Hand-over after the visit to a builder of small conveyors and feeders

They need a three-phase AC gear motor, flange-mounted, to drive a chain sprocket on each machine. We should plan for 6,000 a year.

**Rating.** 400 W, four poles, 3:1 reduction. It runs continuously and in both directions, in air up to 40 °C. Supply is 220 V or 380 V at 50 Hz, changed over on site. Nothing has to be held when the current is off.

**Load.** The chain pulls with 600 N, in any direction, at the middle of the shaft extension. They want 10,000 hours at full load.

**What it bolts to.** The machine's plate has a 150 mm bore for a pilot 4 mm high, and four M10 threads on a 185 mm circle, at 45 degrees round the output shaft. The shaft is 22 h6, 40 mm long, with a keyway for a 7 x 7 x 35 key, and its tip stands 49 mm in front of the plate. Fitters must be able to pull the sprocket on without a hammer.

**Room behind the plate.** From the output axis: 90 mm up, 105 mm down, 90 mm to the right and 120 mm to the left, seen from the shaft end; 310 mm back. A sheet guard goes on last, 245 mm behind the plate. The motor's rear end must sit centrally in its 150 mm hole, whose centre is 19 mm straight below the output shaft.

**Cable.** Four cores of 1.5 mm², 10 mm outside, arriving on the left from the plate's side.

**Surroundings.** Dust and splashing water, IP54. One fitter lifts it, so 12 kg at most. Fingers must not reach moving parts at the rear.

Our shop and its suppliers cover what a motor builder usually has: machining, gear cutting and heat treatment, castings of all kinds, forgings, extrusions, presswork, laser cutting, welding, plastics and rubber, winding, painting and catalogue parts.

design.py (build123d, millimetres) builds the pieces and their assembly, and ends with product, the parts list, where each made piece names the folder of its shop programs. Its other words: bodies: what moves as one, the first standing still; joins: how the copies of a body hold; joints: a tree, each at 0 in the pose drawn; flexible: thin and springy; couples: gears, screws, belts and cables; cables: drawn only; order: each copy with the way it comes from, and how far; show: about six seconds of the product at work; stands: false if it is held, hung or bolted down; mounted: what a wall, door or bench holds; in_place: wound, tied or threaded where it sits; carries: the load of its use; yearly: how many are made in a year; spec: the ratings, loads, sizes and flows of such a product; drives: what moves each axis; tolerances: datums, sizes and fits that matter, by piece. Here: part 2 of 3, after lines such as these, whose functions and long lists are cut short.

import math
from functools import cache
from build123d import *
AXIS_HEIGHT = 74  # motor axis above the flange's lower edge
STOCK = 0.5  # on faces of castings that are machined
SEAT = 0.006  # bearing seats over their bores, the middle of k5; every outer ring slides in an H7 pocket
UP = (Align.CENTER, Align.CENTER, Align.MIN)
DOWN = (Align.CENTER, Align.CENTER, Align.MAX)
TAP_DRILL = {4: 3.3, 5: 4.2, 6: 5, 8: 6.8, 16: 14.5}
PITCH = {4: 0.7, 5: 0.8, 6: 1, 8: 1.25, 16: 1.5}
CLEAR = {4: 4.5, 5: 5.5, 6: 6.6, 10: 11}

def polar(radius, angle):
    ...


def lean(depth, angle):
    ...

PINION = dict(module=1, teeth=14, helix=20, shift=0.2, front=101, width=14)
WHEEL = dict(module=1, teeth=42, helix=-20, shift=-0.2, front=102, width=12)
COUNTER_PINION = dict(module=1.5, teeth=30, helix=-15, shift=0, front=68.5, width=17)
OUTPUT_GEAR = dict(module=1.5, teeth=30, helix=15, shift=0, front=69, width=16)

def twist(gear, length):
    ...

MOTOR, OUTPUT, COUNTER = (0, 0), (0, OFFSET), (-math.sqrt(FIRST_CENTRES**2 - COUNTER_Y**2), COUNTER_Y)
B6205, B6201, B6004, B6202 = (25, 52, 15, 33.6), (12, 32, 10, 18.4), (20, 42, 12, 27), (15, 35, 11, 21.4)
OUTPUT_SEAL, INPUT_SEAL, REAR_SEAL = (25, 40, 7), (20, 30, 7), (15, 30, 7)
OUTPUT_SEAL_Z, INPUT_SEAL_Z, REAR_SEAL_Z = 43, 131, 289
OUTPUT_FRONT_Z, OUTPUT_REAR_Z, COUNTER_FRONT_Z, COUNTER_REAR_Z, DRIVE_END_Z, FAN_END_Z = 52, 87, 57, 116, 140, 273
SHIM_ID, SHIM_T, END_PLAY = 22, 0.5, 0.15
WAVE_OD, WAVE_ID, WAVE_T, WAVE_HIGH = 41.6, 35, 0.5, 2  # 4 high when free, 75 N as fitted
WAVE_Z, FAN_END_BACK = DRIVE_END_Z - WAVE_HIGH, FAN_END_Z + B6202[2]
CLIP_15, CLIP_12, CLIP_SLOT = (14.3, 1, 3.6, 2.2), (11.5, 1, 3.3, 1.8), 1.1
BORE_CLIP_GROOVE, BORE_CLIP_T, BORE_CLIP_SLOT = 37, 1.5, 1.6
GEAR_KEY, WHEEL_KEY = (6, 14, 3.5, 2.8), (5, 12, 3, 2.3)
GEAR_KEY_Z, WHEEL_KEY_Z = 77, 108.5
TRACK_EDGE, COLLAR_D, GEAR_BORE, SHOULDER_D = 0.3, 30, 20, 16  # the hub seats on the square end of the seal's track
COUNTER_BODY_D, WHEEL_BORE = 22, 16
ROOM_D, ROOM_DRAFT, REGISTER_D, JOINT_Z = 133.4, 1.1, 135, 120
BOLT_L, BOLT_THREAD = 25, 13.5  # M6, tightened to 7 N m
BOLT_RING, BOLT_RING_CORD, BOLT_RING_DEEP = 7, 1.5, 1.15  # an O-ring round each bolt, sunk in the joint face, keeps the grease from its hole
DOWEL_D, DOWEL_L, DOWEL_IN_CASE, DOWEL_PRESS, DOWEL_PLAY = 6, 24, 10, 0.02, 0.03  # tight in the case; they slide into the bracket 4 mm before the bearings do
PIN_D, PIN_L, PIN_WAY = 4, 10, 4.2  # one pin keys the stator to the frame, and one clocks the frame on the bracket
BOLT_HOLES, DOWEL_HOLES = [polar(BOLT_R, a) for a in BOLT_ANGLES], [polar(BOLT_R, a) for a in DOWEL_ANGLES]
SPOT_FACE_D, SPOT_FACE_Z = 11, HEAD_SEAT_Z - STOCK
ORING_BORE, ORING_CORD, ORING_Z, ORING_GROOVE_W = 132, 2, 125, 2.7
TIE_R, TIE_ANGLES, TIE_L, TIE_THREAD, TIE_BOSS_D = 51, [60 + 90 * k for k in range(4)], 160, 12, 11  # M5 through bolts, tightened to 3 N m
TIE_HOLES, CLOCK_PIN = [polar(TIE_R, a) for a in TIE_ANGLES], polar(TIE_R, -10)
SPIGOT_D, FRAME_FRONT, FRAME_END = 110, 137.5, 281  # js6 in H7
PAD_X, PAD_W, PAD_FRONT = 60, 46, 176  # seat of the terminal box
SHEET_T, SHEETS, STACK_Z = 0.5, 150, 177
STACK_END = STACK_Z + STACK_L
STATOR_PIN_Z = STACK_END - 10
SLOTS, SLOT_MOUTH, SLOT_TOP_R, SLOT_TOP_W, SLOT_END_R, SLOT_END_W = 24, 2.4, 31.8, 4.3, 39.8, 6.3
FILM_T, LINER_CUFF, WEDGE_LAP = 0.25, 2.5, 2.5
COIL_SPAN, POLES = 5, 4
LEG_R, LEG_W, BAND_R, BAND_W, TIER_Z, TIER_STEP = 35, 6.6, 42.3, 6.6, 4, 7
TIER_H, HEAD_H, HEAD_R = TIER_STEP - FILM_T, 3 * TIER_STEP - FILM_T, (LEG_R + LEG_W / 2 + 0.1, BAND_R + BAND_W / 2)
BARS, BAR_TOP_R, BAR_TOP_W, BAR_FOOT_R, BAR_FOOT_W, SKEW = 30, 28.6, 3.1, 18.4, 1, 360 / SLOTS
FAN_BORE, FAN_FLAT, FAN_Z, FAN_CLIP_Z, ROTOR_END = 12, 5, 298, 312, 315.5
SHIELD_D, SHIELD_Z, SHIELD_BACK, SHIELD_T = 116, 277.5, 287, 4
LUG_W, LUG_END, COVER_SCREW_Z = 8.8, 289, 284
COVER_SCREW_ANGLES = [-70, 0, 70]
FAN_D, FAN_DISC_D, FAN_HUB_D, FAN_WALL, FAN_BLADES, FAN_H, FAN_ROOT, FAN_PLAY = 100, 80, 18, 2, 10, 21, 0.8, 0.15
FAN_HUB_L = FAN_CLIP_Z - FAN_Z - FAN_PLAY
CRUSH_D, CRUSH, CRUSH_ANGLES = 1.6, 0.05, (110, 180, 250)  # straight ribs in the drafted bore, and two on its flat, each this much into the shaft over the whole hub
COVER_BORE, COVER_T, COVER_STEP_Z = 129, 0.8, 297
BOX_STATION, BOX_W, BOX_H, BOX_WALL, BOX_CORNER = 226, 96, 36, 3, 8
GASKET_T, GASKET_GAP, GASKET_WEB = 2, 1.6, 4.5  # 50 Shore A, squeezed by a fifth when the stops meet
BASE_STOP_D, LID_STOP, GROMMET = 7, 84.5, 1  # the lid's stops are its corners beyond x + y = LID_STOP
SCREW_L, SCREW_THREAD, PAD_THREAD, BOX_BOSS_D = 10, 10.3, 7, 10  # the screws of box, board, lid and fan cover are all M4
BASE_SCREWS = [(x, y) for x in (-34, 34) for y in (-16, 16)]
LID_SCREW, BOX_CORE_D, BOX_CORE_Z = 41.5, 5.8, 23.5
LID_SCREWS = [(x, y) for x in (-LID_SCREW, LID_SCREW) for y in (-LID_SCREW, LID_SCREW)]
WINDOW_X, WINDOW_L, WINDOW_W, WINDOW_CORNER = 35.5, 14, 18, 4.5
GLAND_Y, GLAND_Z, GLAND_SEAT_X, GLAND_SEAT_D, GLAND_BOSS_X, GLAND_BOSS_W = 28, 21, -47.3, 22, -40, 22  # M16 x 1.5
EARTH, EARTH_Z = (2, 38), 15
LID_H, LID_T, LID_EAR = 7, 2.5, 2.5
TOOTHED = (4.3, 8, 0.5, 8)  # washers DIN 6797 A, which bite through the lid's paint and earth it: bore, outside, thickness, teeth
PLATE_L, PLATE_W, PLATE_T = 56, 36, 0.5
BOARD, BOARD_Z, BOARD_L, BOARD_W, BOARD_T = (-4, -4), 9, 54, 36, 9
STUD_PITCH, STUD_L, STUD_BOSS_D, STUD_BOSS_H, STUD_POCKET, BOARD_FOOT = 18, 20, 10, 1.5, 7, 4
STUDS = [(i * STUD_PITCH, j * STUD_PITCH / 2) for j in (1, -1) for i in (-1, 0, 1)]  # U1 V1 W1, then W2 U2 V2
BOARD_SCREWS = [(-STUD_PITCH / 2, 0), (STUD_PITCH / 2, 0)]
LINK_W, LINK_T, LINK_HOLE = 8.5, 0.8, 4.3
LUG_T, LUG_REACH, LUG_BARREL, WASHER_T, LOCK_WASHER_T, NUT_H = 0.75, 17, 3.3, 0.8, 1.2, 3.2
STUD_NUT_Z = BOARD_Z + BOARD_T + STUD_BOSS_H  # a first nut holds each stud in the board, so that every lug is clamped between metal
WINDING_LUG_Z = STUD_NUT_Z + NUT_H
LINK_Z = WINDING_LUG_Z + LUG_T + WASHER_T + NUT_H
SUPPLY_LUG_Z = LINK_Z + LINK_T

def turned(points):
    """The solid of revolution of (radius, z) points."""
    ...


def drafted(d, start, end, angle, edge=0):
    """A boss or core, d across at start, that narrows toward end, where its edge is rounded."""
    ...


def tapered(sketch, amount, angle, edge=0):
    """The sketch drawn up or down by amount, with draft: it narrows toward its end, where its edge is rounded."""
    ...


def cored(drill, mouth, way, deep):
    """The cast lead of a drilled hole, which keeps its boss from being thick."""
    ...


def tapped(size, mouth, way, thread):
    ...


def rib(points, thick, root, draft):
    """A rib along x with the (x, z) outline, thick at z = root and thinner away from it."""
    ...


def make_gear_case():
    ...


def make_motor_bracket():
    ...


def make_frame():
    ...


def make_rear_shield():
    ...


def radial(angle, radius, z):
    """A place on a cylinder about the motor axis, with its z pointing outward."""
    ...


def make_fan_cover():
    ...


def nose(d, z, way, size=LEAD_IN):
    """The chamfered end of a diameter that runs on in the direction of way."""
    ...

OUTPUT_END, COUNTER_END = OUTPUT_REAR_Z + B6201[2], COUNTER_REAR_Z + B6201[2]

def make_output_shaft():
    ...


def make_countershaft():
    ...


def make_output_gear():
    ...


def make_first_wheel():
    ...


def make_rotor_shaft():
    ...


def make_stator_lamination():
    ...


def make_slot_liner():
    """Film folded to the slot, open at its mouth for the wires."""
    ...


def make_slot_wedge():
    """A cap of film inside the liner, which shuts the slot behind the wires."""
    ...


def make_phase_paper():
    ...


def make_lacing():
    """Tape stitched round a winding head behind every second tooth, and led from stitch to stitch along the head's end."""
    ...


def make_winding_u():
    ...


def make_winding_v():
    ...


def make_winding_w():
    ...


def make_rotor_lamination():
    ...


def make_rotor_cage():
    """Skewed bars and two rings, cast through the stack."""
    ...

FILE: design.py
def make_fan():
    hub, tip = FAN_HUB_D / 2, FAN_D / 2
    with BuildPart() as fan:
        add(turned([(0, 0), (FAN_DISC_D / 2, 0), (FAN_DISC_D / 2 - 0.1, FAN_WALL), (hub + 0.2, FAN_WALL, 1), (hub, FAN_HUB_L), (0, FAN_HUB_L)]))
        with PolarLocations(0, FAN_BLADES):  # straight blades blow alike both ways round
            add(rib([(hub - 1, 0), (tip, 0), (tip - 0.6, FAN_H, 5), (tip / 2, FAN_H), (hub - 1, FAN_HUB_L - 3)], FAN_WALL, 0, 0.9))
        fillet(fan.edges().filter_by(GeomType.LINE).filter_by_position(Axis.Z, FAN_WALL - 0.01, FAN_WALL + 0.01), FAN_ROOT)
        with BuildSketch():
            Circle((FAN_BORE + FAN_PLAY) / 2)
            with Locations((FAN_FLAT + FAN_PLAY / 2, 0)):
                Rectangle(FAN_BORE, FAN_BORE, align=(Align.MIN, Align.CENTER), mode=Mode.SUBTRACT)
        extrude(amount=FAN_HUB_L, taper=-0.5, mode=Mode.SUBTRACT)
        out = CRUSH_D / 2 - CRUSH
        with Locations(*[polar(FAN_BORE / 2 + out, a) for a in CRUSH_ANGLES], *[(FAN_FLAT + out, y) for y in (-2, 2)]):  # crush ribs
            add(turned([(0, 0), *nose(CRUSH_D, 0, 1, 0.3), (CRUSH_D / 2, FAN_HUB_L), (0, FAN_HUB_L)]))
    return fan.part


# ---- Terminal box


def box_room(wall, boss_d, z=0):
    """The opening of box, gasket and lid, round the four corner screws."""
    with BuildSketch(Plane.XY.offset(z)) as room:
        Rectangle(BOX_W - 2 * wall, BOX_W - 2 * wall)
        with Locations(*[(x + math.copysign(boss_d / 2, x), y + math.copysign(boss_d / 2, y)) for x, y in LID_SCREWS]):
            RectangleRounded(2 * boss_d, 2 * boss_d, boss_d / 2, mode=Mode.SUBTRACT)
        fillet([v for v in room.vertices() if max(abs(v.X), abs(v.Y)) > BOX_W / 2 - wall - 0.01], 1.8)
    return room.sketch


@cache
def box_casting():
    with BuildPart() as box:
        with BuildSketch(Plane.XY.offset(BOX_H)):
            RectangleRounded(BOX_W, BOX_W, BOX_CORNER)
        extrude(amount=-BOX_H, taper=1)
        add(tapered(box_room(BOX_WALL, BOX_BOSS_D - 1, BOX_H), BOX_WALL - BOX_H, 1.7, 0.6), mode=Mode.SUBTRACT)
        with BuildSketch(Plane.XY.offset(BOX_WALL - 1)):  # thick wall for the gland's thread
            with Locations((-BOX_W / 2 + 1.5, GLAND_Y)):
                RectangleRounded(GLAND_BOSS_X + BOX_W / 2 - 1, GLAND_BOSS_W + 2, 2.5, align=(Align.MIN, Align.CENTER))
        extrude(amount=GLAND_Z + GLAND_BOSS_W / 2 - BOX_WALL + 1, taper=1.7)
        with Locations(*[(BOARD[0] + x, BOARD[1] + y) for x, y in BOARD_SCREWS]):
            add(drafted(BOX_BOSS_D, BOX_WALL, BOARD_Z, 4))
            add(cored(TAP_DRILL[4], BOARD_Z, -1, BOARD_Z - BOX_WALL), mode=Mode.SUBTRACT)
        with Locations(*BASE_SCREWS):  # stops for the gasket
            add(drafted(BASE_STOP_D, 0, -GASKET_GAP - STOCK, 5))
        with Locations(EARTH):
            add(drafted(BOX_BOSS_D, BOX_WALL, EARTH_Z + STOCK, 3))
            add(cored(TAP_DRILL[4], EARTH_Z + STOCK, -1, SCREW_THREAD - 1), mode=Mode.SUBTRACT)
        with Locations(*LID_SCREWS):  # the corners are cored from both ends
            add(cored(TAP_DRILL[4], BOX_H, -1, PAD_THREAD + 1.5), mode=Mode.SUBTRACT)
            add(drafted(BOX_CORE_D, 0, BOX_CORE_Z, 1.8, 1), mode=Mode.SUBTRACT)
        with BuildSketch(Plane.XY.offset(BOX_WALL)):
            with Locations((WINDOW_X, 0)):
                RectangleRounded(WINDOW_L + 0.6, WINDOW_W + 0.6, WINDOW_CORNER)
        extrude(amount=-BOX_WALL, taper=6, mode=Mode.SUBTRACT)
    return box.part


GLAND_SEAT = Plane((GLAND_SEAT_X, GLAND_Y, GLAND_Z), x_dir=(0, 1, 0), z_dir=(-1, 0, 0)).location


def make_terminal_box():
    with BuildPart() as box:
        add(box_casting())
        with Locations(*[(*p, -GASKET_GAP) for p in BASE_SCREWS]):  # the stops are faced and left bare: on the frame's bare seat they carry the earth
            Cylinder(BASE_STOP_D / 2, STOCK, align=DOWN, mode=Mode.SUBTRACT)
        with Locations((*EARTH, EARTH_Z)):  # bare seat of the earth lug
            Cylinder(BOX_BOSS_D / 2, STOCK, align=UP, mode=Mode.SUBTRACT)
        with Locations(*[(*p, BOX_WALL) for p in BASE_SCREWS]):
            Cylinder(CLEAR[4] / 2, BOX_WALL + GASKET_GAP, align=DOWN, mode=Mode.SUBTRACT)
        with Locations(*[(BOARD[0] + x, BOARD[1] + y) for x, y in BOARD_SCREWS]):
            Cylinder(4 / 2, BOARD_Z, align=UP, mode=Mode.SUBTRACT)
        with Locations(*LID_SCREWS):
            add(tapped(4, BOX_H, -1, PAD_THREAD + 1), mode=Mode.SUBTRACT)
        with Locations(EARTH):
            add(tapped(4, EARTH_Z, -1, SCREW_THREAD), mode=Mode.SUBTRACT)
        with Locations(GLAND_SEAT):
            Cylinder(GLAND_SEAT_D / 2, 2, align=UP, mode=Mode.SUBTRACT)
            Cylinder(16 / 2, 10, align=DOWN, mode=Mode.SUBTRACT)
    return box.part


def make_box_lid():
    ear = BOX_BOSS_D - 1
    with BuildPart() as lid:
        with BuildSketch():
            RectangleRounded(BOX_W, BOX_W, BOX_CORNER)
        extrude(amount=LID_H, taper=3)
        fillet(lid.edges().group_by(Axis.Z)[-1], 2)
        add(tapered(box_room(BOX_WALL, ear + 2 * LID_T + 1), LID_H - LID_T, 5, 1), mode=Mode.SUBTRACT)
        with BuildSketch(Plane.XY.offset(LID_H)):  # the corners step down for the screws' heads
            with Locations(*[(x + math.copysign(ear / 2, x), y + math.copysign(ear / 2, y)) for x, y in LID_SCREWS]):
                RectangleRounded(2 * ear + 0.6, 2 * ear + 0.6, ear / 2)
        extrude(amount=LID_EAR - LID_H, taper=5, mode=Mode.SUBTRACT)
        with BuildSketch():  # stops for the gasket
            RectangleRounded(BOX_W, BOX_W, BOX_CORNER)
            RegularPolygon(LID_STOP, 4, mode=Mode.SUBTRACT)
        extrude(amount=-GASKET_GAP, taper=5)
        with Locations(*LID_SCREWS):
            add(drafted(CLEAR[4] + 0.8, -GASKET_GAP, LID_EAR, 5), mode=Mode.SUBTRACT)
    return lid.part


def make_lid_gasket():
    with BuildPart() as gasket:
        with BuildSketch():
            Rectangle(BOX_W + 1, BOX_W + 1)
            RegularPolygon(LID_STOP - 0.5, 4, mode=Mode.INTERSECT)  # it passes inside the screws
            add(box_room(GASKET_WEB, BOX_BOSS_D + 1.4), mode=Mode.SUBTRACT)
            with Locations(*LID_SCREWS):
                Circle(CLEAR[4] / 2, mode=Mode.SUBTRACT)
        extrude(amount=GASKET_T)
    return gasket.part


def make_base_gasket():
    """A band that the box's stops locate; its lip round the window keeps the leads off the metal."""
    (x, y), room = BASE_SCREWS[-1], BASE_STOP_D + 0.4
    with BuildPart() as gasket:
        with BuildSketch():
            RectangleRounded(BOX_W - 2, PAD_W + 1, 3)
            RectangleRounded(2 * x + room, 2 * y + room, room / 2, mode=Mode.SUBTRACT)
            with Locations((WINDOW_X, 0)):
                RectangleRounded(WINDOW_L + GASKET_WEB, WINDOW_W + GASKET_WEB, WINDOW_CORNER)
                RectangleRounded(WINDOW_L - 2 * GROMMET, WINDOW_W - 2 * GROMMET, WINDOW_CORNER - GROMMET, mode=Mode.SUBTRACT)
        extrude(amount=GASKET_T)
    return gasket.part


def make_terminal_board():
    top = BOARD_T + STUD_BOSS_H
    with BuildPart() as board:
        with BuildSketch():
            RectangleRounded(BOARD_L, BOARD_W, 4)
        extrude(amount=BOARD_T, taper=1.5)
        with Locations(*STUDS):
            add(drafted(STUD_BOSS_D + 0.5, BOARD_T, top, 10))
            add(drafted(CLEAR[4], STUD_POCKET, top, 1.5), mode=Mode.SUBTRACT)
        with BuildSketch():  # hexagon pockets keep the studs from turning
            with Locations(*STUDS):
                RegularPolygon(7.5 / 2, 6, major_radius=False)
        extrude(amount=STUD_POCKET, taper=1.2, mode=Mode.SUBTRACT)
        with Locations(*BOARD_SCREWS):
            add(drafted(9, top, BOARD_FOOT, 1.5), mode=Mode.SUBTRACT)
            add(drafted(CLEAR[4] + 0.2, 0, BOARD_FOOT, 1.5), mode=Mode.SUBTRACT)
    return board.part


def make_link():
    with BuildPart() as link:
        with BuildSketch():
            SlotCenterToCenter(STUD_PITCH, LINK_W)
            with GridLocations(STUD_PITCH, 0, 2, 1):
                Circle(LINK_HOLE / 2, mode=Mode.SUBTRACT)
        extrude(amount=LINK_T)
    return link.part


def make_rating_plate():
    with BuildPart() as plate:
        with BuildSketch():
            RectangleRounded(PLATE_L, PLATE_W, 3)
        extrude(amount=PLATE_T)
    return plate.part


# ---- Standard parts; bearings are drawn without balls, cages and shields, and seals and gaskets unsqueezed


def make_inner_ring(bearing):
    bore, _, width, ring = bearing
    return turned([(bore / 2, 0), (ring / 2, 0), (ring / 2, width), (bore / 2, width)])


def make_outer_ring(bearing):
    _, outside, width, ring = bearing
    return turned([(ring / 2 + 0.3, 0), *nose(outside, 0, 1, 0.3), *nose(outside, width, -1, 0.3), (ring / 2 + 0.3, width)])


def make_lip_seal(seal, dust_lip=False):
    """The air side lies on z = 0."""
    r, h, w = seal[0] / 2, (seal[1] - seal[0]) / 2, seal[2]
    case = [(0.93, 0), (1, 0.1), (1, 0.9), (0.93, 1), (0.76, 1), (0.72, 0.95), (0.72, 0.28)]
    lip = [(0.3, 0.28), (0.25, 0.42), (0.3, 0.56), (0.41, 0.62), (0.41, 0.72), (0.36, 0.8), (0.36, 0.88), (0.3, 0.95), (0.23, 0.95), (0, 0.72), (0.205, 0.28)]
    dust = [(0.21, 0.18), (0, 0.1), (0, 0.04)] if dust_lip else []
    return turned([(r + a * h, b * w) for a, b in case] + [(r + a * w, b * w) for a, b in lip + dust + [(0.22, 0)]])


def make_shaft_circlip(clip):
    groove, thick, lug, width = clip
    inner, gap, wide, hole = groove / 2, 3.3, 3.4, 1.7
    across = (gap + wide) / 2
    with BuildPart() as ring:
        with BuildSketch():
            with Locations((0, 0.2 * width)):
                Circle(inner + 0.8 * width)
            with Locations((-across, -0.6 * inner), (across, -0.6 * inner)):
                Rectangle(wide, inner + lug, align=(Align.CENTER, Align.MAX))
            Circle(inner + lug, mode=Mode.INTERSECT)
            Circle(inner, mode=Mode.SUBTRACT)
            Rectangle(gap, inner + 2 * lug, align=(Align.CENTER, Align.MAX), mode=Mode.SUBTRACT)
            with Locations(*[(x, -math.sqrt((inner + lug - hole) ** 2 - across**2)) for x in (-across, across)]):
                Circle(hole / 2, mode=Mode.SUBTRACT)
        extrude(amount=thick)
    return ring.part


def make_bore_circlip():
    outer, lug, width, hole, gap = BORE_CLIP_GROOVE / 2, 5.4, 3.4, 2.5, 6.8
    reach, across = outer - lug + hole, gap / 2 + hole
    turn = math.asin(across / reach)
    with BuildPart() as ring:
        with BuildSketch():
            Circle(outer + width)
            with Locations((0, -0.2 * width)):
                Circle(outer - 0.8 * width, mode=Mode.SUBTRACT)
            with Locations(Rotation(0, 0, math.degrees(turn))):
                with Locations((-gap / 4, -outer)):
                    Rectangle(2 * hole + gap / 2, 2 * lug)
            mirror(about=Plane.YZ)
            Circle(outer, mode=Mode.INTERSECT)
            Rectangle(gap, 2 * outer, align=(Align.CENTER, Align.MAX), mode=Mode.SUBTRACT)
            with Locations(*[(x, -reach * math.cos(turn)) for x in (-across, across)]):
                Circle(hole / 2, mode=Mode.SUBTRACT)
        extrude(amount=BORE_CLIP_T)
    return ring.part


def make_wave_washer():
    wave = (WAVE_HIGH - WAVE_T) / 2
    inner, outer = (Edge.make_spline([(*polar(d / 2, a), wave + polar(wave, 3 * a)[0]) for a in range(0, 360, 10)], periodic=True) for d in (WAVE_ID, WAVE_OD))
    with BuildPart() as washer:
        extrude(Face.make_surface_from_curves(inner, outer), amount=WAVE_T, dir=(0, 0, 1))
    return washer.part


def make_key(key):
    with BuildPart() as bar:
        with BuildSketch():
            SlotOverall(key[1], key[0])
        extrude(amount=key[0])
        chamfer(bar.edges().group_by(Axis.Z)[0] + bar.edges().group_by(Axis.Z)[-1], 0.3)
    return bar.part


def make_washer(bore, outside, thick):
    return turned([(bore / 2, 0), (outside / 2, 0), (outside / 2, thick), (bore / 2, thick)])


def make_spring_washer(bore, outside, thick):
    with BuildPart() as washer:
        add(make_washer(bore, outside, thick))
        with Locations(Location((outside / 2, 0, thick / 2), (30, 0, 0))):
            Box(outside / 2, 0.3, 4 * thick, mode=Mode.SUBTRACT)
    return washer.part


def make_toothed_washer():
    """As it lies, with its twisted teeth pressed flat."""
    bore, outside, thick, teeth = TOOTHED
    with BuildPart() as washer:
        add(make_washer(bore, outside, thick))
        with PolarLocations(outside / 2, teeth):
            Box(1.8, 1.2, 4 * thick, mode=Mode.SUBTRACT)
    return washer.part


def make_dowel():
    return turned([(0, 0), (DOWEL_D / 2 - 0.3, 0), (DOWEL_D / 2, 1.2), (DOWEL_D / 2, DOWEL_L, 0.5), (0, DOWEL_L)])


def make_pin():
    return turned([(0, 0), *nose(PIN_D, 0, 1, 0.4), *nose(PIN_D, PIN_L, -1, 0.4), (0, PIN_L)])


def make_o_ring(bore, cord):
    with BuildPart() as ring:
        Torus((bore + cord) / 2, cord / 2)
    return ring.part


def shank(d, length):
    return [(0, -length), (d / 2 - 0.5, -length), (d / 2, 0.5 - length), (d / 2, 0)]


def make_cap_screw(d, length, head, key):
    with BuildPart() as screw:
        add(turned([*shank(d, length), (head / 2, 0), *nose(head, d, -1), (0, d)]))
        with BuildSketch(Plane.XY.offset(d)):
            RegularPolygon(key / 2, 6, major_radius=False)
        extrude(amount=-0.55 * d, mode=Mode.SUBTRACT)
    return screw.part


def make_pan_screw():
    with BuildPart() as screw:
        add(turned([*shank(4, SCREW_L), (4, 0), (4, 3.1, 1.8), (0, 3.1)]))
        with Locations((0, 0, 3.1)):
            with PolarLocations(0, 2, angular_range=180):
                Box(4.4, 0.9, 1.8, align=DOWN, mode=Mode.SUBTRACT)
    return screw.part


def hexagon(flats, z, high):
    with BuildPart() as block:
        add(turned([(0, z), *nose(1.16 * flats, z, 1, 0.06 * flats), *nose(1.16 * flats, z + high, -1, 0.06 * flats), (0, z + high)]))
        with BuildSketch(Plane.XY.offset(z)):
            RegularPolygon(flats / 2, 6, major_radius=False)
        extrude(amount=high, mode=Mode.INTERSECT)
    return block.part


def make_stud():
    with BuildPart() as stud:
        add(hexagon(7, 0, 2.8))
        add(turned([*shank(4, STUD_L), (0, 0)]))
    return stud.part


def make_nut(d, flats, high):
    with BuildPart() as nut:
        add(hexagon(flats, 0, high))
        Cylinder(d / 2, high, align=UP, mode=Mode.SUBTRACT)
    return nut.part


def make_ring_terminal():
    with BuildPart() as terminal:
        with BuildSketch():
            Circle(4)
            Rectangle(6.8, 2.8, align=(Align.MIN, Align.CENTER))
            Circle(LINK_HOLE / 2, mode=Mode.SUBTRACT)
        extrude(amount=LUG_T)
        with BuildSketch(Plane.YZ.offset(6.2)):
            with Locations((0, LUG_BARREL / 2)):
                Circle(LUG_BARREL / 2)
                Circle(LUG_BARREL / 2 - LUG_T, mode=Mode.SUBTRACT)
        extrude(amount=4.8)
    return terminal.part


def make_terminal_sleeve():
    with BuildPart() as sleeve:
        with BuildSketch(Plane.YZ.offset(7)):
            with Locations((0, LUG_BARREL / 2)):
                Circle(LUG_BARREL / 2 + 0.5)
                Circle(LUG_BARREL / 2 + 0.03, mode=Mode.SUBTRACT)
        extrude(amount=LUG_REACH - 7)
    return sleeve.part


def make_gland_body():
    with BuildPart() as body:
        add(hexagon(19, 1, 4.5))
        add(turned([(0, -7), *nose(16, -7, 1, 0.7), (8, 15), (0, 15)]))
        add(turned([(0, -7), (5.4, -7), (5.4, 5.5), (6.6, 5.5), (6.6, 15), (0, 15)]), mode=Mode.SUBTRACT)
    return body.part


def make_gland_seal():
    with BuildPart() as seal:
        add(turned([(5, 5.5), (6.55, 5.5), (6.55, 16.1), (5.6, 21.4), (5, 21.4)]))
        add(make_washer(16.2, 19, 1))
    return seal.part


def make_gland_nut():
    with BuildPart() as nut:
        add(hexagon(19, 6.5, 8.2))
        add(turned([(0, 6.5), (8.3, 6.5), (9.1, 14), (9.1, 23, 3), (0, 23)]))
        add(turned([(0, 6), (8.05, 6), (8.05, 15.4), (6.6, 16.2), (5.7, 21.4), (5.7, 24), (0, 24)]), mode=Mode.SUBTRACT)
    return nut.part


# ---- Places

ALONG = Plane((0, 0, AXIS_HEIGHT), x_dir=(0, 1, 0), z_dir=(1, 0, 0)).location
BOX = Plane((BOX_STATION, PAD_X + GASKET_GAP, AXIS_HEIGHT), x_dir=(1, 0, 0), z_dir=(0, 1, 0)).location
FLIP = Rotation(180, 0, 0)


def on(axis, z=0, turn=0):
    return ALONG * Location((*axis, z), (0, 0, turn))


def in_box(xy, z, turn=0):
    return BOX * Location((*xy, z), (0, 0, turn))


def point(place, xyz=(0, 0, 0)):
    return [round(v, 3) for v in (place * Location(xyz)).position]


def meshed(gear, axis, mate, mate_axis, mate_turn):
    """How far a gear is turned so that its teeth lie in the gaps of its mate."""
    z, line = mate["front"], math.degrees(math.atan2(axis[1] - mate_axis[1], axis[0] - mate_axis[0]))
    pitches = (line - mate_turn) * mate["teeth"] / 360
    return (line + 180 - twist(gear, z - gear["front"]) - (0.5 - pitches) * 360 / gear["teeth"]) % (360 / gear["teeth"])


def key_place(axis, turn, key, d, z):
    return on(axis, 0, turn) * radial(0, d / 2 - key[2], z)


OUTPUT_TURN = 90  # keyway up
COUNTER_TURN = meshed(COUNTER_PINION, COUNTER, OUTPUT_GEAR, OUTPUT, OUTPUT_TURN)
ROTOR_TURN = meshed(PINION, MOTOR, WHEEL, COUNTER, COUNTER_TURN)
PHASE_TURNS = [180 / SLOTS + k * 240 / POLES for k in range(3)]  # 120 electrical degrees apart
STUD_SPOTS = [(BOARD[0] + x, BOARD[1] + y) for x, y in STUDS]
LUGS = [*[in_box(p, WINDING_LUG_Z, 90 if k < 3 else -90) for k, p in enumerate(STUD_SPOTS)], *[in_box(p, SUPPLY_LUG_Z, 90) for p in STUD_SPOTS[:3]]]
UPPER_WASHER_Z = [SUPPLY_LUG_Z + LUG_T] * 3 + [SUPPLY_LUG_Z] * 3
LID_Z = BOX_H + GASKET_GAP

if __name__ == "__main__":
    inner_6201, outer_6201, shim, dowel = make_inner_ring(B6201), make_outer_ring(B6201), make_washer(SHIM_ID, B6201[1] - 0.1, SHIM_T), make_dowel()
    stator_sheets, rotor_sheets = make_stator_lamination(), make_rotor_lamination()
    liner, wedge, paper, lacing = make_slot_liner(), make_slot_wedge(), make_phase_paper(), make_lacing()
    bolt, bolt_ring, through_bolt, pin = make_cap_screw(6, BOLT_L, 10, 5), make_o_ring(BOLT_RING, BOLT_RING_CORD), make_cap_screw(5, TIE_L, 8.5, 4), make_pin()
    screw, stud, nut, washer, link = make_pan_screw(), make_stud(), make_nut(4, 7, NUT_H), make_washer(4.3, 9, WASHER_T), make_link()
    terminal, sleeve, toothed, lock_washer = make_ring_terminal(), make_terminal_sleeve(), make_toothed_washer(), make_spring_washer(4.1, 7, LOCK_WASHER_T)
    small_bearings = [on(OUTPUT, OUTPUT_REAR_Z), on(COUNTER, COUNTER_FRONT_Z), on(COUNTER, COUNTER_REAR_Z)]
    slots = [on(MOTOR, STACK_Z - LINER_CUFF, (k + 0.5) * 360 / SLOTS) for k in range(SLOTS)]
    heads = [on(MOTOR, STACK_Z - TIER_Z) * FLIP, on(MOTOR, STACK_END + TIER_Z)]
    assembly = Compound(children=[
        ALONG * make_gear_case(),  # Gear case-1
        ALONG * make_motor_bracket(),  # Motor bracket-1
        ALONG * make_frame(),  # Frame-1
        ALONG * make_rear_shield(),  # Rear shield-1
        ALONG * make_fan_cover(),  # Fan cover-1
        on(OUTPUT, 0, OUTPUT_TURN) * make_output_shaft(),  # Output shaft-1
        on(OUTPUT, 0, OUTPUT_TURN) * make_output_gear(),  # Output gear-1
        key_place(OUTPUT, OUTPUT_TURN, GEAR_KEY, GEAR_BORE, GEAR_KEY_Z) * make_key(GEAR_KEY),  # Gear key-1
        on(COUNTER, 0, COUNTER_TURN) * make_countershaft(),  # Countershaft-1
        on(COUNTER, 0, COUNTER_TURN) * make_first_wheel(),  # First wheel-1
        key_place(COUNTER, COUNTER_TURN, WHEEL_KEY, WHEEL_BORE, WHEEL_KEY_Z) * make_key(WHEEL_KEY),  # Wheel key-1
        on(MOTOR, 0, ROTOR_TURN) * make_rotor_shaft(),  # Rotor shaft-1
        *[on(MOTOR, STACK_Z + k * SHEET_T, (k + 0.5) * SKEW / SHEETS) * rotor_sheets for k in range(SHEETS)],  # Rotor lamination
        on(MOTOR, STACK_Z) * make_rotor_cage(),  # Rotor cage-1
        on(MOTOR, FAN_Z, ROTOR_TURN) * make_fan(),  # Fan-1
        on(MOTOR, FAN_CLIP_Z, ROTOR_TURN + 90) * make_shaft_circlip(CLIP_12),  # Fan circlip-1
        *[on(MOTOR, STACK_Z + k * SHEET_T) * stator_sheets for k in range(SHEETS)],  # Stator lamination
        *[place * liner for place in slots],  # Slot liner
        *[place * wedge for place in slots],  # Slot wedge
        on(MOTOR, 0, PHASE_TURNS[0]) * make_winding_u(),  # Stator winding U-1
        on(MOTOR, 0, PHASE_TURNS[1]) * make_winding_v(),  # Stator winding V-1
        on(MOTOR, 0, PHASE_TURNS[2]) * make_winding_w(),  # Stator winding W-1
        *[head * Pos(Z=k * TIER_STEP - FILM_T) * paper for head in heads for k in (1, 2)],  # Phase paper
        *[head * lacing for head in heads],  # Lacing
        on(OUTPUT, OUTPUT_FRONT_Z) * make_inner_ring(B6205),  # Output bearing inner ring-1
        on(OUTPUT, OUTPUT_FRONT_Z) * make_outer_ring(B6205),  # Output bearing outer ring-1
        *[place * inner_6201 for place in small_bearings],  # Gear bearing inner ring
        *[place * outer_6201 for place in small_bearings],  # Gear bearing outer ring
        *[place * shim for place in (on(OUTPUT, OUTPUT_END + END_PLAY), on(COUNTER, COUNTER_END + END_PLAY))],  # Shim
        on(MOTOR, DRIVE_END_Z) * make_inner_ring(B6004),  # Drive end bearing inner ring-1
        on(MOTOR, DRIVE_END_Z) * make_outer_ring(B6004),  # Drive end bearing outer ring-1
        on(MOTOR, FAN_END_BACK) * make_shaft_circlip(CLIP_15),  # Shaft circlip-1
        on(MOTOR, FAN_END_Z - BORE_CLIP_T) * make_bore_circlip(),  # Bore circlip-1
        on(MOTOR, FAN_END_Z) * make_inner_ring(B6202),  # Fan end bearing inner ring-1
        on(MOTOR, FAN_END_Z) * make_outer_ring(B6202),  # Fan end bearing outer ring-1
        on(MOTOR, WAVE_Z) * make_wave_washer(),  # Wave washer-1
        on(OUTPUT, OUTPUT_SEAL_Z) * make_lip_seal(OUTPUT_SEAL, True),  # Output seal-1
        on(MOTOR, INPUT_SEAL_Z + INPUT_SEAL[2]) * FLIP * make_lip_seal(INPUT_SEAL),  # Input seal-1
        on(MOTOR, REAR_SEAL_Z + REAR_SEAL[2]) * FLIP * make_lip_seal(REAR_SEAL, True),  # Rear seal-1
        on(MOTOR, ORING_Z) * make_o_ring(ORING_BORE, ORING_CORD),  # Case O-ring-1
        *[on(p, JOINT_Z - DOWEL_IN_CASE) * dowel for p in DOWEL_HOLES],  # Dowel
        *[on(p, JOINT_Z + BOLT_RING_DEEP / 2) * bolt_ring for p in BOLT_HOLES],  # Bolt O-ring
        *[on(p, SPOT_FACE_Z) * bolt for p in BOLT_HOLES],  # Case bolt, thread lock
        ALONG * radial(0, PAD_X - PIN_L, STATOR_PIN_Z) * pin,  # Locating pin-1
        on(CLOCK_PIN, FRAME_FRONT - PIN_L / 2) * pin,  # Locating pin-2
        *[on(p, SHIELD_BACK) * through_bolt for p in TIE_HOLES],  # Through bolt, thread lock
        *[ALONG * radial(a, COVER_BORE / 2 + COVER_T, COVER_SCREW_Z) * screw for a in COVER_SCREW_ANGLES],  # Cover screw, thread lock
        in_box((0, 0), -GASKET_GAP) * make_base_gasket(),  # Base gasket-1
        BOX * make_terminal_box(),  # Terminal box-1
        *[in_box(p, BOX_WALL) * screw for p in BASE_SCREWS],  # Box screw, thread lock
        in_box(BOARD, BOARD_Z) * make_terminal_board(),  # Terminal board-1
        *[in_box((BOARD[0] + x, BOARD[1] + y), BOARD_Z + BOARD_FOOT) * screw for x, y in BOARD_SCREWS],  # Board screw, thread lock
        *[in_box(p, BOARD_Z + STUD_POCKET) * FLIP * stud for p in STUD_SPOTS],  # Terminal stud
        *[in_box(p, STUD_NUT_Z) * nut for p in STUD_SPOTS],  # Terminal nut
        *[place * terminal for place in LUGS],  # Ring terminal
        *[place * sleeve for place in LUGS],  # Terminal sleeve
        *[in_box(p, WINDING_LUG_Z + LUG_T) * washer for p in STUD_SPOTS],  # Terminal washer
        *[in_box(p, z) * washer for p, z in zip(STUD_SPOTS, UPPER_WASHER_Z)],  # Terminal washer
        *[in_box(p, LINK_Z - NUT_H) * nut for p in STUD_SPOTS],  # Terminal nut
        *[in_box(p, z + WASHER_T) * lock_washer for p, z in zip(STUD_SPOTS, UPPER_WASHER_Z)],  # Terminal lock washer
        *[in_box(p, z + WASHER_T + LOCK_WASHER_T) * nut for p, z in zip(STUD_SPOTS, UPPER_WASHER_Z)],  # Terminal nut
        *[in_box((x, BOARD[1]), LINK_Z, 90) * link for x, _ in STUD_SPOTS[:3]],  # Delta link
        in_box(EARTH, EARTH_Z, 180) * terminal,  # Earth lug-1
        in_box(EARTH, EARTH_Z, 180) * sleeve,  # Earth lug sleeve-1
        in_box(EARTH, EARTH_Z + LUG_T) * lock_washer,  # Earth lock washer-1
        in_box(EARTH, EARTH_Z + LUG_T + LOCK_WASHER_T) * screw,  # Earth screw-1
        BOX * GLAND_SEAT * make_gland_body(),  # Gland body-1
        BOX * GLAND_SEAT * make_gland_seal(),  # Gland seal-1
        BOX * GLAND_SEAT * make_gland_nut(),  # Gland dome nut-1
        in_box((0, 0), BOX_H) * make_lid_gasket(),  # Lid gasket-1
        in_box((0, 0), LID_Z) * make_box_lid(),  # Box lid-1
        *[in_box(p, LID_Z + LID_EAR) * toothed for p in LID_SCREWS],  # Lid toothed washer
        *[in_box(p, LID_Z + LID_EAR + TOOTHED[2]) * screw for p in LID_SCREWS],  # Lid screw
        in_box((0, 0), LID_Z + LID_H) * make_rating_plate(),  # Rating plate-1
    ])


# ---- Wiring


def wire(d, colour, corners):
    """A wire through corners given in the terminal box, bent at a little over three diameters."""
    spots = [(BOX * Location(c)).position for c in corners]
    ways = [(b - a).normalized() for a, b in zip(spots, spots[1:])]
    stations = [(spots[0], ways[0])]
    for corner, before, after in zip(spots[1:-1], ways, ways[1:]):
        run = lean(3.3 * d, before.get_angle(after) / 2)
        stations += [(corner - before * run, before), (corner + after * run, after)]
    stations.append((spots[-1], ways[-1]))
    return {"d": d, "finish": f"{colour} plastic", "through": [["housing", [round(v, 2) for v in at], [round(v, 3) for v in way]] for at, way in stations]}

def winding_lead(stud, phase, lane, height, aside):
    """From a stud's lower ring terminal, round the board and down through the window to its phase."""
    (x, y), side, level = STUD_SPOTS[stud], 1 if stud < 3 else -1, WINDING_LUG_Z + LUG_BARREL / 2
    lane_y, tier_x = y + side * (LUG_REACH + lane), STACK_END + TIER_Z + phase * TIER_STEP + TIER_H / 2 - BOX_STATION
    down_x, down_y = min(tier_x, WINDOW_X + WINDOW_L / 2 - 2.2), side * aside
    skin = math.sqrt((BAND_R + BAND_W / 2) ** 2 - down_y**2) - PAD_X - GASKET_GAP
    end = [(down_x, down_y, skin)] if tier_x - down_x < TIER_H / 4 else [(down_x, down_y, skin + 0.9), (tier_x + 0.5, down_y, skin + 0.9)]
    return wire(1.8, ("red", "white", "black")[phase], [(x, y + side * 10, level), (x, lane_y, level), (down_x, lane_y, height), (down_x, down_y, height), *end])


def supply_core(colour, dy, dz, corners):
    return wire(2.4, colour, [(GLAND_BOSS_X - 1, GLAND_Y + dy, GLAND_Z + dz), *corners])


def to_stud(stud, lane):
    (x, y), level = STUD_SPOTS[stud], SUPPLY_LUG_Z + LUG_BARREL / 2
    return [(x, y + LUG_REACH + lane, level), (x, y + 10, level)]


def copies(name, count, first=1):
    return [f"{name}-{k}" for k in range(first, first + count)]


def put(names, way, travel):
    return {"put": [names] if isinstance(names, str) else names, "from": way, "travel": travel}


def screwed_in(group, gear, axis, travel):
    """A shaft that comes from the rear, turning over the last of its way so that its helical teeth run into mesh."""
    return {"put": [group], "path": [[gear["width"] + 1, 0, 0], [travel, 0, 0]], "lead": round(360 / twist(gear, 1), 1), "at": point(on(axis, gear["front"]))}


def bearing(name, k=1):
    return [f"{name} inner ring-{k}", f"{name} outer ring-{k}"]


def made(folder, material, finish):
    return {"folder": folder, "material": material, "finish": finish}


def fit(axis, z, d, size, position, **more):
    """A band on a diameter as drawn, and the zone of its axis."""
    return {"at": [round(axis[0], 3), round(axis[1], 3), z], "d": d, "size": size, "position": position, **more}


def journal(bearing, z):
    """A ground k5 seat, whose band lies about the drawn size."""
    return fit(MOTOR, z + bearing[2] / 2, bearing[0] + SEAT, [-0.005, 0.003] if bearing[0] <= 18 else [-0.004, 0.005], 0.01, ra=0.4)


def face(x, y, z, place):
    return {"at": [x, y, z], "place": place}


def drawing(datums, *features):
    return {"general": "ISO 2768-mK", "datums": [[round(v, 3) for v in p] for p in datums], "features": list(features)}


def bought(name, material, finish, grams):
    return {"bought": name, "material": material, "finish": finish, "grams": grams}


FRONT, REAR, FAR = [-1, 0, 0], [1, 0, 0], [0, 1, 0]
PAINT, DIE_ALLOY, GEAR_STEEL, SHEET_STEEL = "#bfbfb5 paint", "aluminium A380", "case-hardening steel 16MnCr5", "electrical steel M400-50A"
CAGE_GRADE = "rotor aluminium 99.7"
GLAND, RING_TERMINAL = "cable gland M16 x 1.5, cable 4.5 to 10 mm, nylon, IP68", "crimp ring terminal M4, red, 0.5-1.5 mm2"
STATOR_SHEETS, ROTOR_SHEETS, LINERS, WEDGES = copies("Stator lamination", SHEETS), copies("Rotor lamination", SHEETS), copies("Slot liner", SLOTS), copies("Slot wedge", SLOTS)
WINDINGS = [f"Stator winding {phase}-1" for phase in "UVW"]
PHASE_SLOTS = [[(phase * SLOTS // 6 + pole * SLOTS // POLES + leg) % SLOTS for pole in range(POLES) for leg in (0, COIL_SPAN)] for phase in range(3)]
MOTOR_WATTS, MOTOR_RPM, GEAR_EFFICIENCY, BREAKDOWN = 400, 1400, 0.94, 2.2
RATIO = WHEEL["teeth"] / PINION["teeth"] * OUTPUT_GEAR["teeth"] / COUNTER_PINION["teeth"]
RATED_TORQUE = round(MOTOR_WATTS / (MOTOR_RPM * math.pi / 30) * RATIO * GEAR_EFFICIENCY, 1)
GEAR_SEAT = [0, 0.01]  # in an H6 bore it grips by 0.017 to 0.04, and holds over ten times the teeth's peak thrust
IN_LINE = 0.025  # zone for the axes of bearing pockets, dowel holes and recesses
EARTH_LEVEL = EARTH_Z + LUG_BARREL / 2

product = {
    "name": "AC gear motor, 400 W three-phase, helical 3:1, flange-mounted",
    "yearly": 6000,
    "pieces": {
        "Gear case": made("gear_case", DIE_ALLOY, PAINT),  # holds 0.25 kg of grade 0 grease
        "Motor bracket": made("motor_bracket", DIE_ALLOY, PAINT),
        "Frame": made("frame", "aluminium 6063-T6", PAINT),
        "Rear shield": made("rear_shield", DIE_ALLOY, "aluminium"),
        "Fan cover": made("fan_cover", "steel DC01", PAINT),
        "Output shaft": made("output_shaft", "steel C45", "bright steel"),
        "Output gear": made("output_gear", GEAR_STEEL, "steel"),
        "Countershaft": made("countershaft", GEAR_STEEL, "steel"),
        "First wheel": made("first_wheel", GEAR_STEEL, "steel"),
        "Rotor shaft": made("rotor_shaft", GEAR_STEEL, "bright steel"),
        "Rotor lamination": made("rotor_lamination", SHEET_STEEL, "steel"),
        "Rotor cage": {**made("rotor_cage", DIE_ALLOY, "aluminium"), "melt": CAGE_GRADE},
        "Stator lamination": made("stator_lamination", SHEET_STEEL, "steel"),
        "Fan": made("fan", "PA6-GF30", "black plastic"),
        "Terminal box": made("terminal_box", DIE_ALLOY, PAINT),
        "Box lid": made("box_lid", DIE_ALLOY, PAINT),
        "Base gasket": made("base_gasket", "rubber NBR", "black rubber"),
        "Lid gasket": made("lid_gasket", "rubber NBR", "black rubber"),
        "Terminal board": made("terminal_board", "bakelite", "#1f7f9c plastic"),
        "Delta link": made("delta_link", "brass C260", "brass"),
        "Rating plate": made("rating_plate", "aluminium 1050-H14", "aluminium"),
        # only wire, film and tape are bought: the maker winds the coils, and cuts and folds the film
        **{f"Stator winding {phase}": bought(f"enamelled copper wire 0.5 mm, class F, phase {phase}: 4 coils of 120 turns, 220 V 1.35 A", "copper", "copper", 281) for phase in "UVW"},
        "Slot liner": bought("slot liner, polyester film 0.25 mm, class F", "PET", "white plastic", 0.78),
        "Slot wedge": {**bought("slot wedge, polyester film 0.25 mm, class F", "PET", "white plastic", 0.2), "flexible": True},
        "Phase paper": {**bought("phase insulation, polyester film 0.25 mm, class F", "PET", "white plastic", 0.66), "flexible": True},
        "Lacing": {**bought("lacing tape, braided polyester 2 x 0.3, class F", "fabric", "white fabric", 0.6), "flexible": True},
        # normal clearance, as only the inner rings are tight; the motor's two are shielded and greased for life, the others open to the gears' grease
        **{f"{name} {ring} ring": {"bought": f"BEARING {size}"} for name, size in (("Output bearing", 6205), ("Gear bearing", 6201), ("Drive end bearing", 6004), ("Fan end bearing", 6202)) for ring in ("inner", "outer")},
        "Gear key": bought("parallel key DIN6885 A 6 x 6 x 14, steel C45", "steel C45", "bright steel", 3.59),
        "Wheel key": bought("parallel key DIN6885 A 5 x 5 x 12, steel C45", "steel C45", "bright steel", 2.14),
        "Shim": bought("shim ring 22 x 32 x 0.5, steel, DIN 988", "steel", "bright steel", 1.6),
        "Shaft circlip": {**bought("shaft circlip DIN 471 15 x 1, groove 14.3 x 1.1", "spring steel", "blackened spring steel", 0.7), "flexible": True},
        "Fan circlip": {**bought("shaft circlip DIN 471 12 x 1, groove 11.5 x 1.1", "spring steel", "blackened spring steel", 0.5), "flexible": True},
        "Bore circlip": {**bought("bore circlip DIN 472 35 x 1.5, groove 37 x 1.6", "spring steel", "blackened spring steel", 3.3), "flexible": True},
        "Wave washer": {**bought("wave spring washer for bearing 6004, 41.6 x 35 x 0.5, 75 N", "spring steel", "bright steel", 1.56), "flexible": True},
        "Output seal": bought("rotary shaft seal 25 x 40 x 7, type AS, nbr", "rubber", "black rubber", 11.8),
        "Input seal": bought("rotary shaft seal 20 x 30 x 7, type A, fkm", "rubber FKM", "brown rubber", 6),
        "Rear seal": bought("rotary shaft seal 15 x 30 x 7, type AS, nbr", "rubber", "black rubber", 8.2),
        "Case O-ring": {"bought": f"ORING {ORING_BORE}x{ORING_CORD}"},
        "Dowel": bought("hardened dowel pin 6 m6 x 24, steel, ISO 8734", "hardened steel, 60 HRC", "ground steel", 5.3),
        "Case bolt, thread lock": {"bought": f"ISO4762 M6x{BOLT_L}"},
        "Bolt O-ring": {"bought": f"ORING {BOLT_RING}x{BOLT_RING_CORD}"},
        "Locating pin": {"bought": f"ISO2338 {PIN_D}x{PIN_L}"},
        "Through bolt, thread lock": {**bought(f"motor through bolt M5 x {TIE_L}, socket head, steel 8.8", "steel", "zinc steel", 26.5), "threads": [{"male": True, "d": 5, "pitch": PITCH[5], "from": [0, 0, 22 - TIE_L], "to": [0, 0, -TIE_L]}]},
        **{f"{name} screw, thread lock": {"bought": f"ISO7045 M4x{SCREW_L}"} for name in ("Cover", "Box", "Board")},
        **{f"{name} screw": {"bought": f"ISO7045 M4x{SCREW_L}"} for name in ("Lid", "Earth")},
        "Lid toothed washer": bought("toothed lock washer M4, DIN 6797 A, 4.3 x 8 x 0.5", "zinc steel", "zinc steel", 0.11),
        "Terminal stud": {"bought": f"ISO4017 M4x{STUD_L}", "finish": "brass"},
        "Terminal nut": {"bought": "ISO4032 M4", "finish": "brass"},
        "Terminal washer": {"bought": "ISO7089 M4", "finish": "brass"},
        **{f"{name} lock washer": bought("spring lock washer M4, DIN 7980, square section, 4.1 x 7 x 1.2", "zinc steel", "zinc steel", 0.19) for name in ("Terminal", "Earth")},
        **{name: bought(RING_TERMINAL, "copper, tinned", "tin", 0.56) for name in ("Ring terminal", "Earth lug")},
        **{name: bought(RING_TERMINAL, "pvc", "red plastic", 0.08) for name in ("Terminal sleeve", "Earth lug sleeve")},
        "Gland body": {**bought(GLAND, "pa6", "black plastic", 3.3), "threads": [{"male": True, "d": 16, "pitch": PITCH[16], "from": [0, 0, 1], "to": [0, 0, -7]}]},
        "Gland seal": bought(GLAND, "rubber", "black rubber", 1),
        "Gland dome nut": bought(GLAND, "pa6", "black plastic", 2.1),
    },
    "bodies": {
        "housing": ["Gear case-1"],
        "output": ["Output shaft-1", "Output gear-1", "Gear key-1", "Output bearing inner ring-1", "Gear bearing inner ring-1"],
        "countershaft": ["Countershaft-1", "First wheel-1", "Wheel key-1", *copies("Gear bearing inner ring", 2, 2)],
        "rotor": ["Rotor shaft-1", "Rotor cage-1", *ROTOR_SHEETS, "Drive end bearing inner ring-1", "Fan end bearing inner ring-1", "Shaft circlip-1", "Fan-1", "Fan circlip-1"],
    },
    "joins": [
        *[[a, "Output shaft-1", "press"] for a in ("Output gear-1", "Output bearing inner ring-1", "Gear bearing inner ring-1")],
        *[[a, "Countershaft-1", "press"] for a in ("First wheel-1", *copies("Gear bearing inner ring", 2, 2))],
        *[[a, "Rotor shaft-1", "press"] for a in ("Drive end bearing inner ring-1", "Fan end bearing inner ring-1", "Fan-1", *ROTOR_SHEETS)],
        *[[a, b, "press"] for pack in (STATOR_SHEETS, ROTOR_SHEETS) for a, b in zip(pack, pack[1:])],  # the die stacks the sheets, peg in pit
        *[["Rotor cage-1", sheet, "overmould"] for sheet in ROTOR_SHEETS],  # die-cast round the sheets
        *[[sheet, "Frame-1", "press"] for sheet in STATOR_SHEETS],  # a shrink fit: the frame goes on at 160 C
        ["Locating pin-1", "Frame-1", "press"],
        *[[a, "Gear case-1", "press"] for a in ("Output seal-1", *copies("Dowel", 2))],
        *[[a, "Motor bracket-1", "press"] for a in ("Input seal-1", "Locating pin-2")],
        *[[a, "Rotor shaft-1", "snap"] for a in ("Shaft circlip-1", "Fan circlip-1")],  # circlips are sprung into their grooves with pliers
        ["Bore circlip-1", "Rear shield-1", "snap"],
        # the laced stator is dipped and baked; the varnish bonds film and wire to each other and to every sheet
        *[[liner, STATOR_SHEETS[0], "glue"] for liner in LINERS], *[[wedge, liner, "glue"] for wedge, liner in zip(WEDGES, LINERS)],
        *[[winding, LINERS[slot], "glue"] for winding, slots in zip(WINDINGS, PHASE_SLOTS) for slot in slots],
        *[[paper, WINDINGS[1], "glue"] for paper in copies("Phase paper", 4)],
        *[[tape, winding, "tie"] for tape in copies("Lacing", 2) for winding in WINDINGS],
        ["Rear seal-1", "Rear shield-1", "press"],
        *[[a, "Box lid-1", "glue"] for a in ("Lid gasket-1", "Rating plate-1")],
    ],
    "joints": [
        {"name": "output", "type": "hinge", "on": "housing", "moves": "output", "at": point(on(OUTPUT, OUTPUT_FRONT_Z)), "axis": REAR},
        {"name": "countershaft", "type": "hinge", "on": "housing", "moves": "countershaft", "at": point(on(COUNTER, COUNTER_FRONT_Z)), "axis": REAR},
        {"name": "rotor", "type": "hinge", "on": "housing", "moves": "rotor", "at": point(on(MOTOR, DRIVE_END_Z)), "axis": REAR},
    ],
    "couples": [
        {"follows": "countershaft", "drive": "output", "ratio": -OUTPUT_GEAR["teeth"] / COUNTER_PINION["teeth"], "between": ["Countershaft-1", "Output gear-1"]},
        {"follows": "rotor", "drive": "countershaft", "ratio": -WHEEL["teeth"] / PINION["teeth"], "between": ["Rotor shaft-1", "First wheel-1"]},
    ],
    "drives": [{"joint": "output", "by": ["Stator winding V-1", "Rotor cage-1"], "rated": RATED_TORQUE, "peak": round(BREAKDOWN * RATED_TORQUE), "speed": round(MOTOR_RPM * 6 / RATIO), "brake": False}],
    # Supply: 3 x 220 V, 50 Hz, 2.3 A (10 A at the start), from the machine's cabinet, whose breaker, contactor, overload relay and stop button cut it.
    # The 4 x 1.5 mm2 cable enters by the gland: L1, L2, L3 to studs U1, V1, W1, the earth core to its own screw.
    # From that screw's bare boss the earth runs through the box's faced stops to the frame, and through the lid's screws and toothed washers to the lid.
    # Six leads join the three windings to the studs; the links lie in delta: U1-W2, V1-U2, W1-V2. For 380 V they join W2, U2, V2.
    # There is no brake, encoder or sensor; the fan sits on the rotor shaft.
    "cables": [
        wire(10, "black", [(GLAND_SEAT_X - 45, GLAND_Y, GLAND_Z), (GLAND_BOSS_X - 1, GLAND_Y, GLAND_Z)]),
        supply_core("brown", -1.8, 1.8, to_stud(0, 10)),
        supply_core("black", 1.8, 1.8, [(STUD_SPOTS[0][0], GLAND_Y + 6, GLAND_Z + 6), *to_stud(1, 12)]),
        supply_core("grey", 1.8, -1.8, [(STUD_SPOTS[0][0], GLAND_Y + 9, GLAND_Z + 3), *to_stud(2, 15)]),
        supply_core("green", -1.8, -1.8, [(EARTH[0] - LUG_REACH - 5, EARTH[1], EARTH_LEVEL), (EARTH[0] - 10, EARTH[1], EARTH_LEVEL)]),
        winding_lead(0, 0, 10.5, 15, 5.5), winding_lead(1, 1, 8.5, 21, 1.8), winding_lead(2, 2, 6.5, 18, 5.2),
        winding_lead(3, 2, 6.5, 31, 1.8), winding_lead(4, 0, 8.5, 15, 5.5), winding_lead(5, 1, 6.5, 19, 5.2),
    ],
    "order": [
        {"group": "frame", "steps": [{"put": ["Frame-1"]}, put("Locating pin-1", FAR, 15)]},
        {"group": "stator", "steps": [
            {"put": STATOR_SHEETS[:1]}, *[put(sheet, REAR, 5) for sheet in STATOR_SHEETS[1:]],
            put(LINERS, REAR, 90), *[{"put": [winding], "in_place": "wound"} for winding in WINDINGS],
            {"put": WEDGES, "in_place": "threaded"}, {"put": copies("Phase paper", 4), "in_place": "threaded"}, {"put": copies("Lacing", 2), "in_place": "tied"},
            put("@frame", FRONT, 140)]},  # after varnishing; the frame's pin runs in the pack's keyway and lines up the bolts' ways
        {"group": "shield", "steps": [{"put": ["Rear shield-1"]}, put(bearing("Fan end bearing"), FRONT, 25), put("Bore circlip-1", FRONT, 15)]},
        {"group": "rotor", "steps": [
            {"put": ROTOR_SHEETS[:1]}, *[put(sheet, REAR, 5) for sheet in ROTOR_SHEETS[1:]],
            put("Rotor cage-1", REAR, 100),  # the cage has no way in: it is die-cast through the stack
            put("Rotor shaft-1", FRONT, 160),  # the rotor is then skimmed on its journals, and balanced to G 6.3 by drilling its rings
            put(bearing("Drive end bearing"), FRONT, 60),
            put("@shield", REAR, 55),  # pressed on by the bearing's inner ring, through the open seal bore
            put("Shaft circlip-1", REAR, 40), put("Rear seal-1", REAR, 35)]},
        {"group": "output shaft", "steps": [
            {"put": ["Output shaft-1"]}, put("Gear key-1", [0, 0, 1], 10), put("Output gear-1", REAR, 35),
            put(bearing("Gear bearing", 1), REAR, 15), put(bearing("Output bearing"), FRONT, 75)]},
        {"group": "countershaft", "steps": [
            {"put": ["Countershaft-1"]}, put("Wheel key-1", [0, *polar(1, COUNTER_TURN)], 25), put("First wheel-1", REAR, 30),
            put(bearing("Gear bearing", 2), FRONT, 15), put(bearing("Gear bearing", 3), REAR, 15)]},
        {"group": "bracket", "steps": [
            {"put": ["Motor bracket-1"]}, put("Input seal-1", REAR, 35), put("Locating pin-2", REAR, 15), put("Case O-ring-1", FRONT, 45),
            put(copies("Shim", 2), FRONT, 45), put(copies("Bolt O-ring", 4), FRONT, 10)]},  # stuck in with grease; the shims are chosen to leave the end play
        {"group": "board", "steps": [{"put": ["Terminal board-1"]}, put(copies("Terminal stud", 6), [0, -1, 0], 25), put(copies("Terminal nut", 6), FAR, 25)]},
        {"group": "lid", "steps": [{"put": ["Box lid-1"]}, put("Lid gasket-1", [0, -1, 0], 10), put("Rating plate-1", FAR, 10)]},
        # the unit is built up cold on the case, which stands mouth up
        {"put": ["Gear case-1"]}, put(copies("Dowel", 2), REAR, 40),
        put("@output shaft", REAR, 150), put("Output seal-1", FRONT, 55),  # over a sleeve that covers keyway and shoulder, and comes off at the tip
        screwed_in("@countershaft", COUNTER_PINION, COUNTER, 90),
        put("@bracket", REAR, 60),  # once the grease is in the case
        put(copies("Case bolt, thread lock", 4), REAR, 50), put("Wave washer-1", REAR, 30),
        put("@stator", REAR, 30), screwed_in("@rotor", PINION, MOTOR, 185), put(copies("Through bolt, thread lock", 4), REAR, 190),
        put("Fan-1", REAR, 25), put("Fan circlip-1", REAR, 15), put("Fan cover-1", REAR, 50),
        *[put(f"Cover screw, thread lock-{k}", [0, *polar(1, angle)], 15) for k, angle in enumerate(COVER_SCREW_ANGLES, 1)],
        put("Base gasket-1", FAR, 15), put("Terminal box-1", FAR, 15), put(copies("Box screw, thread lock", 4), FAR, 50),
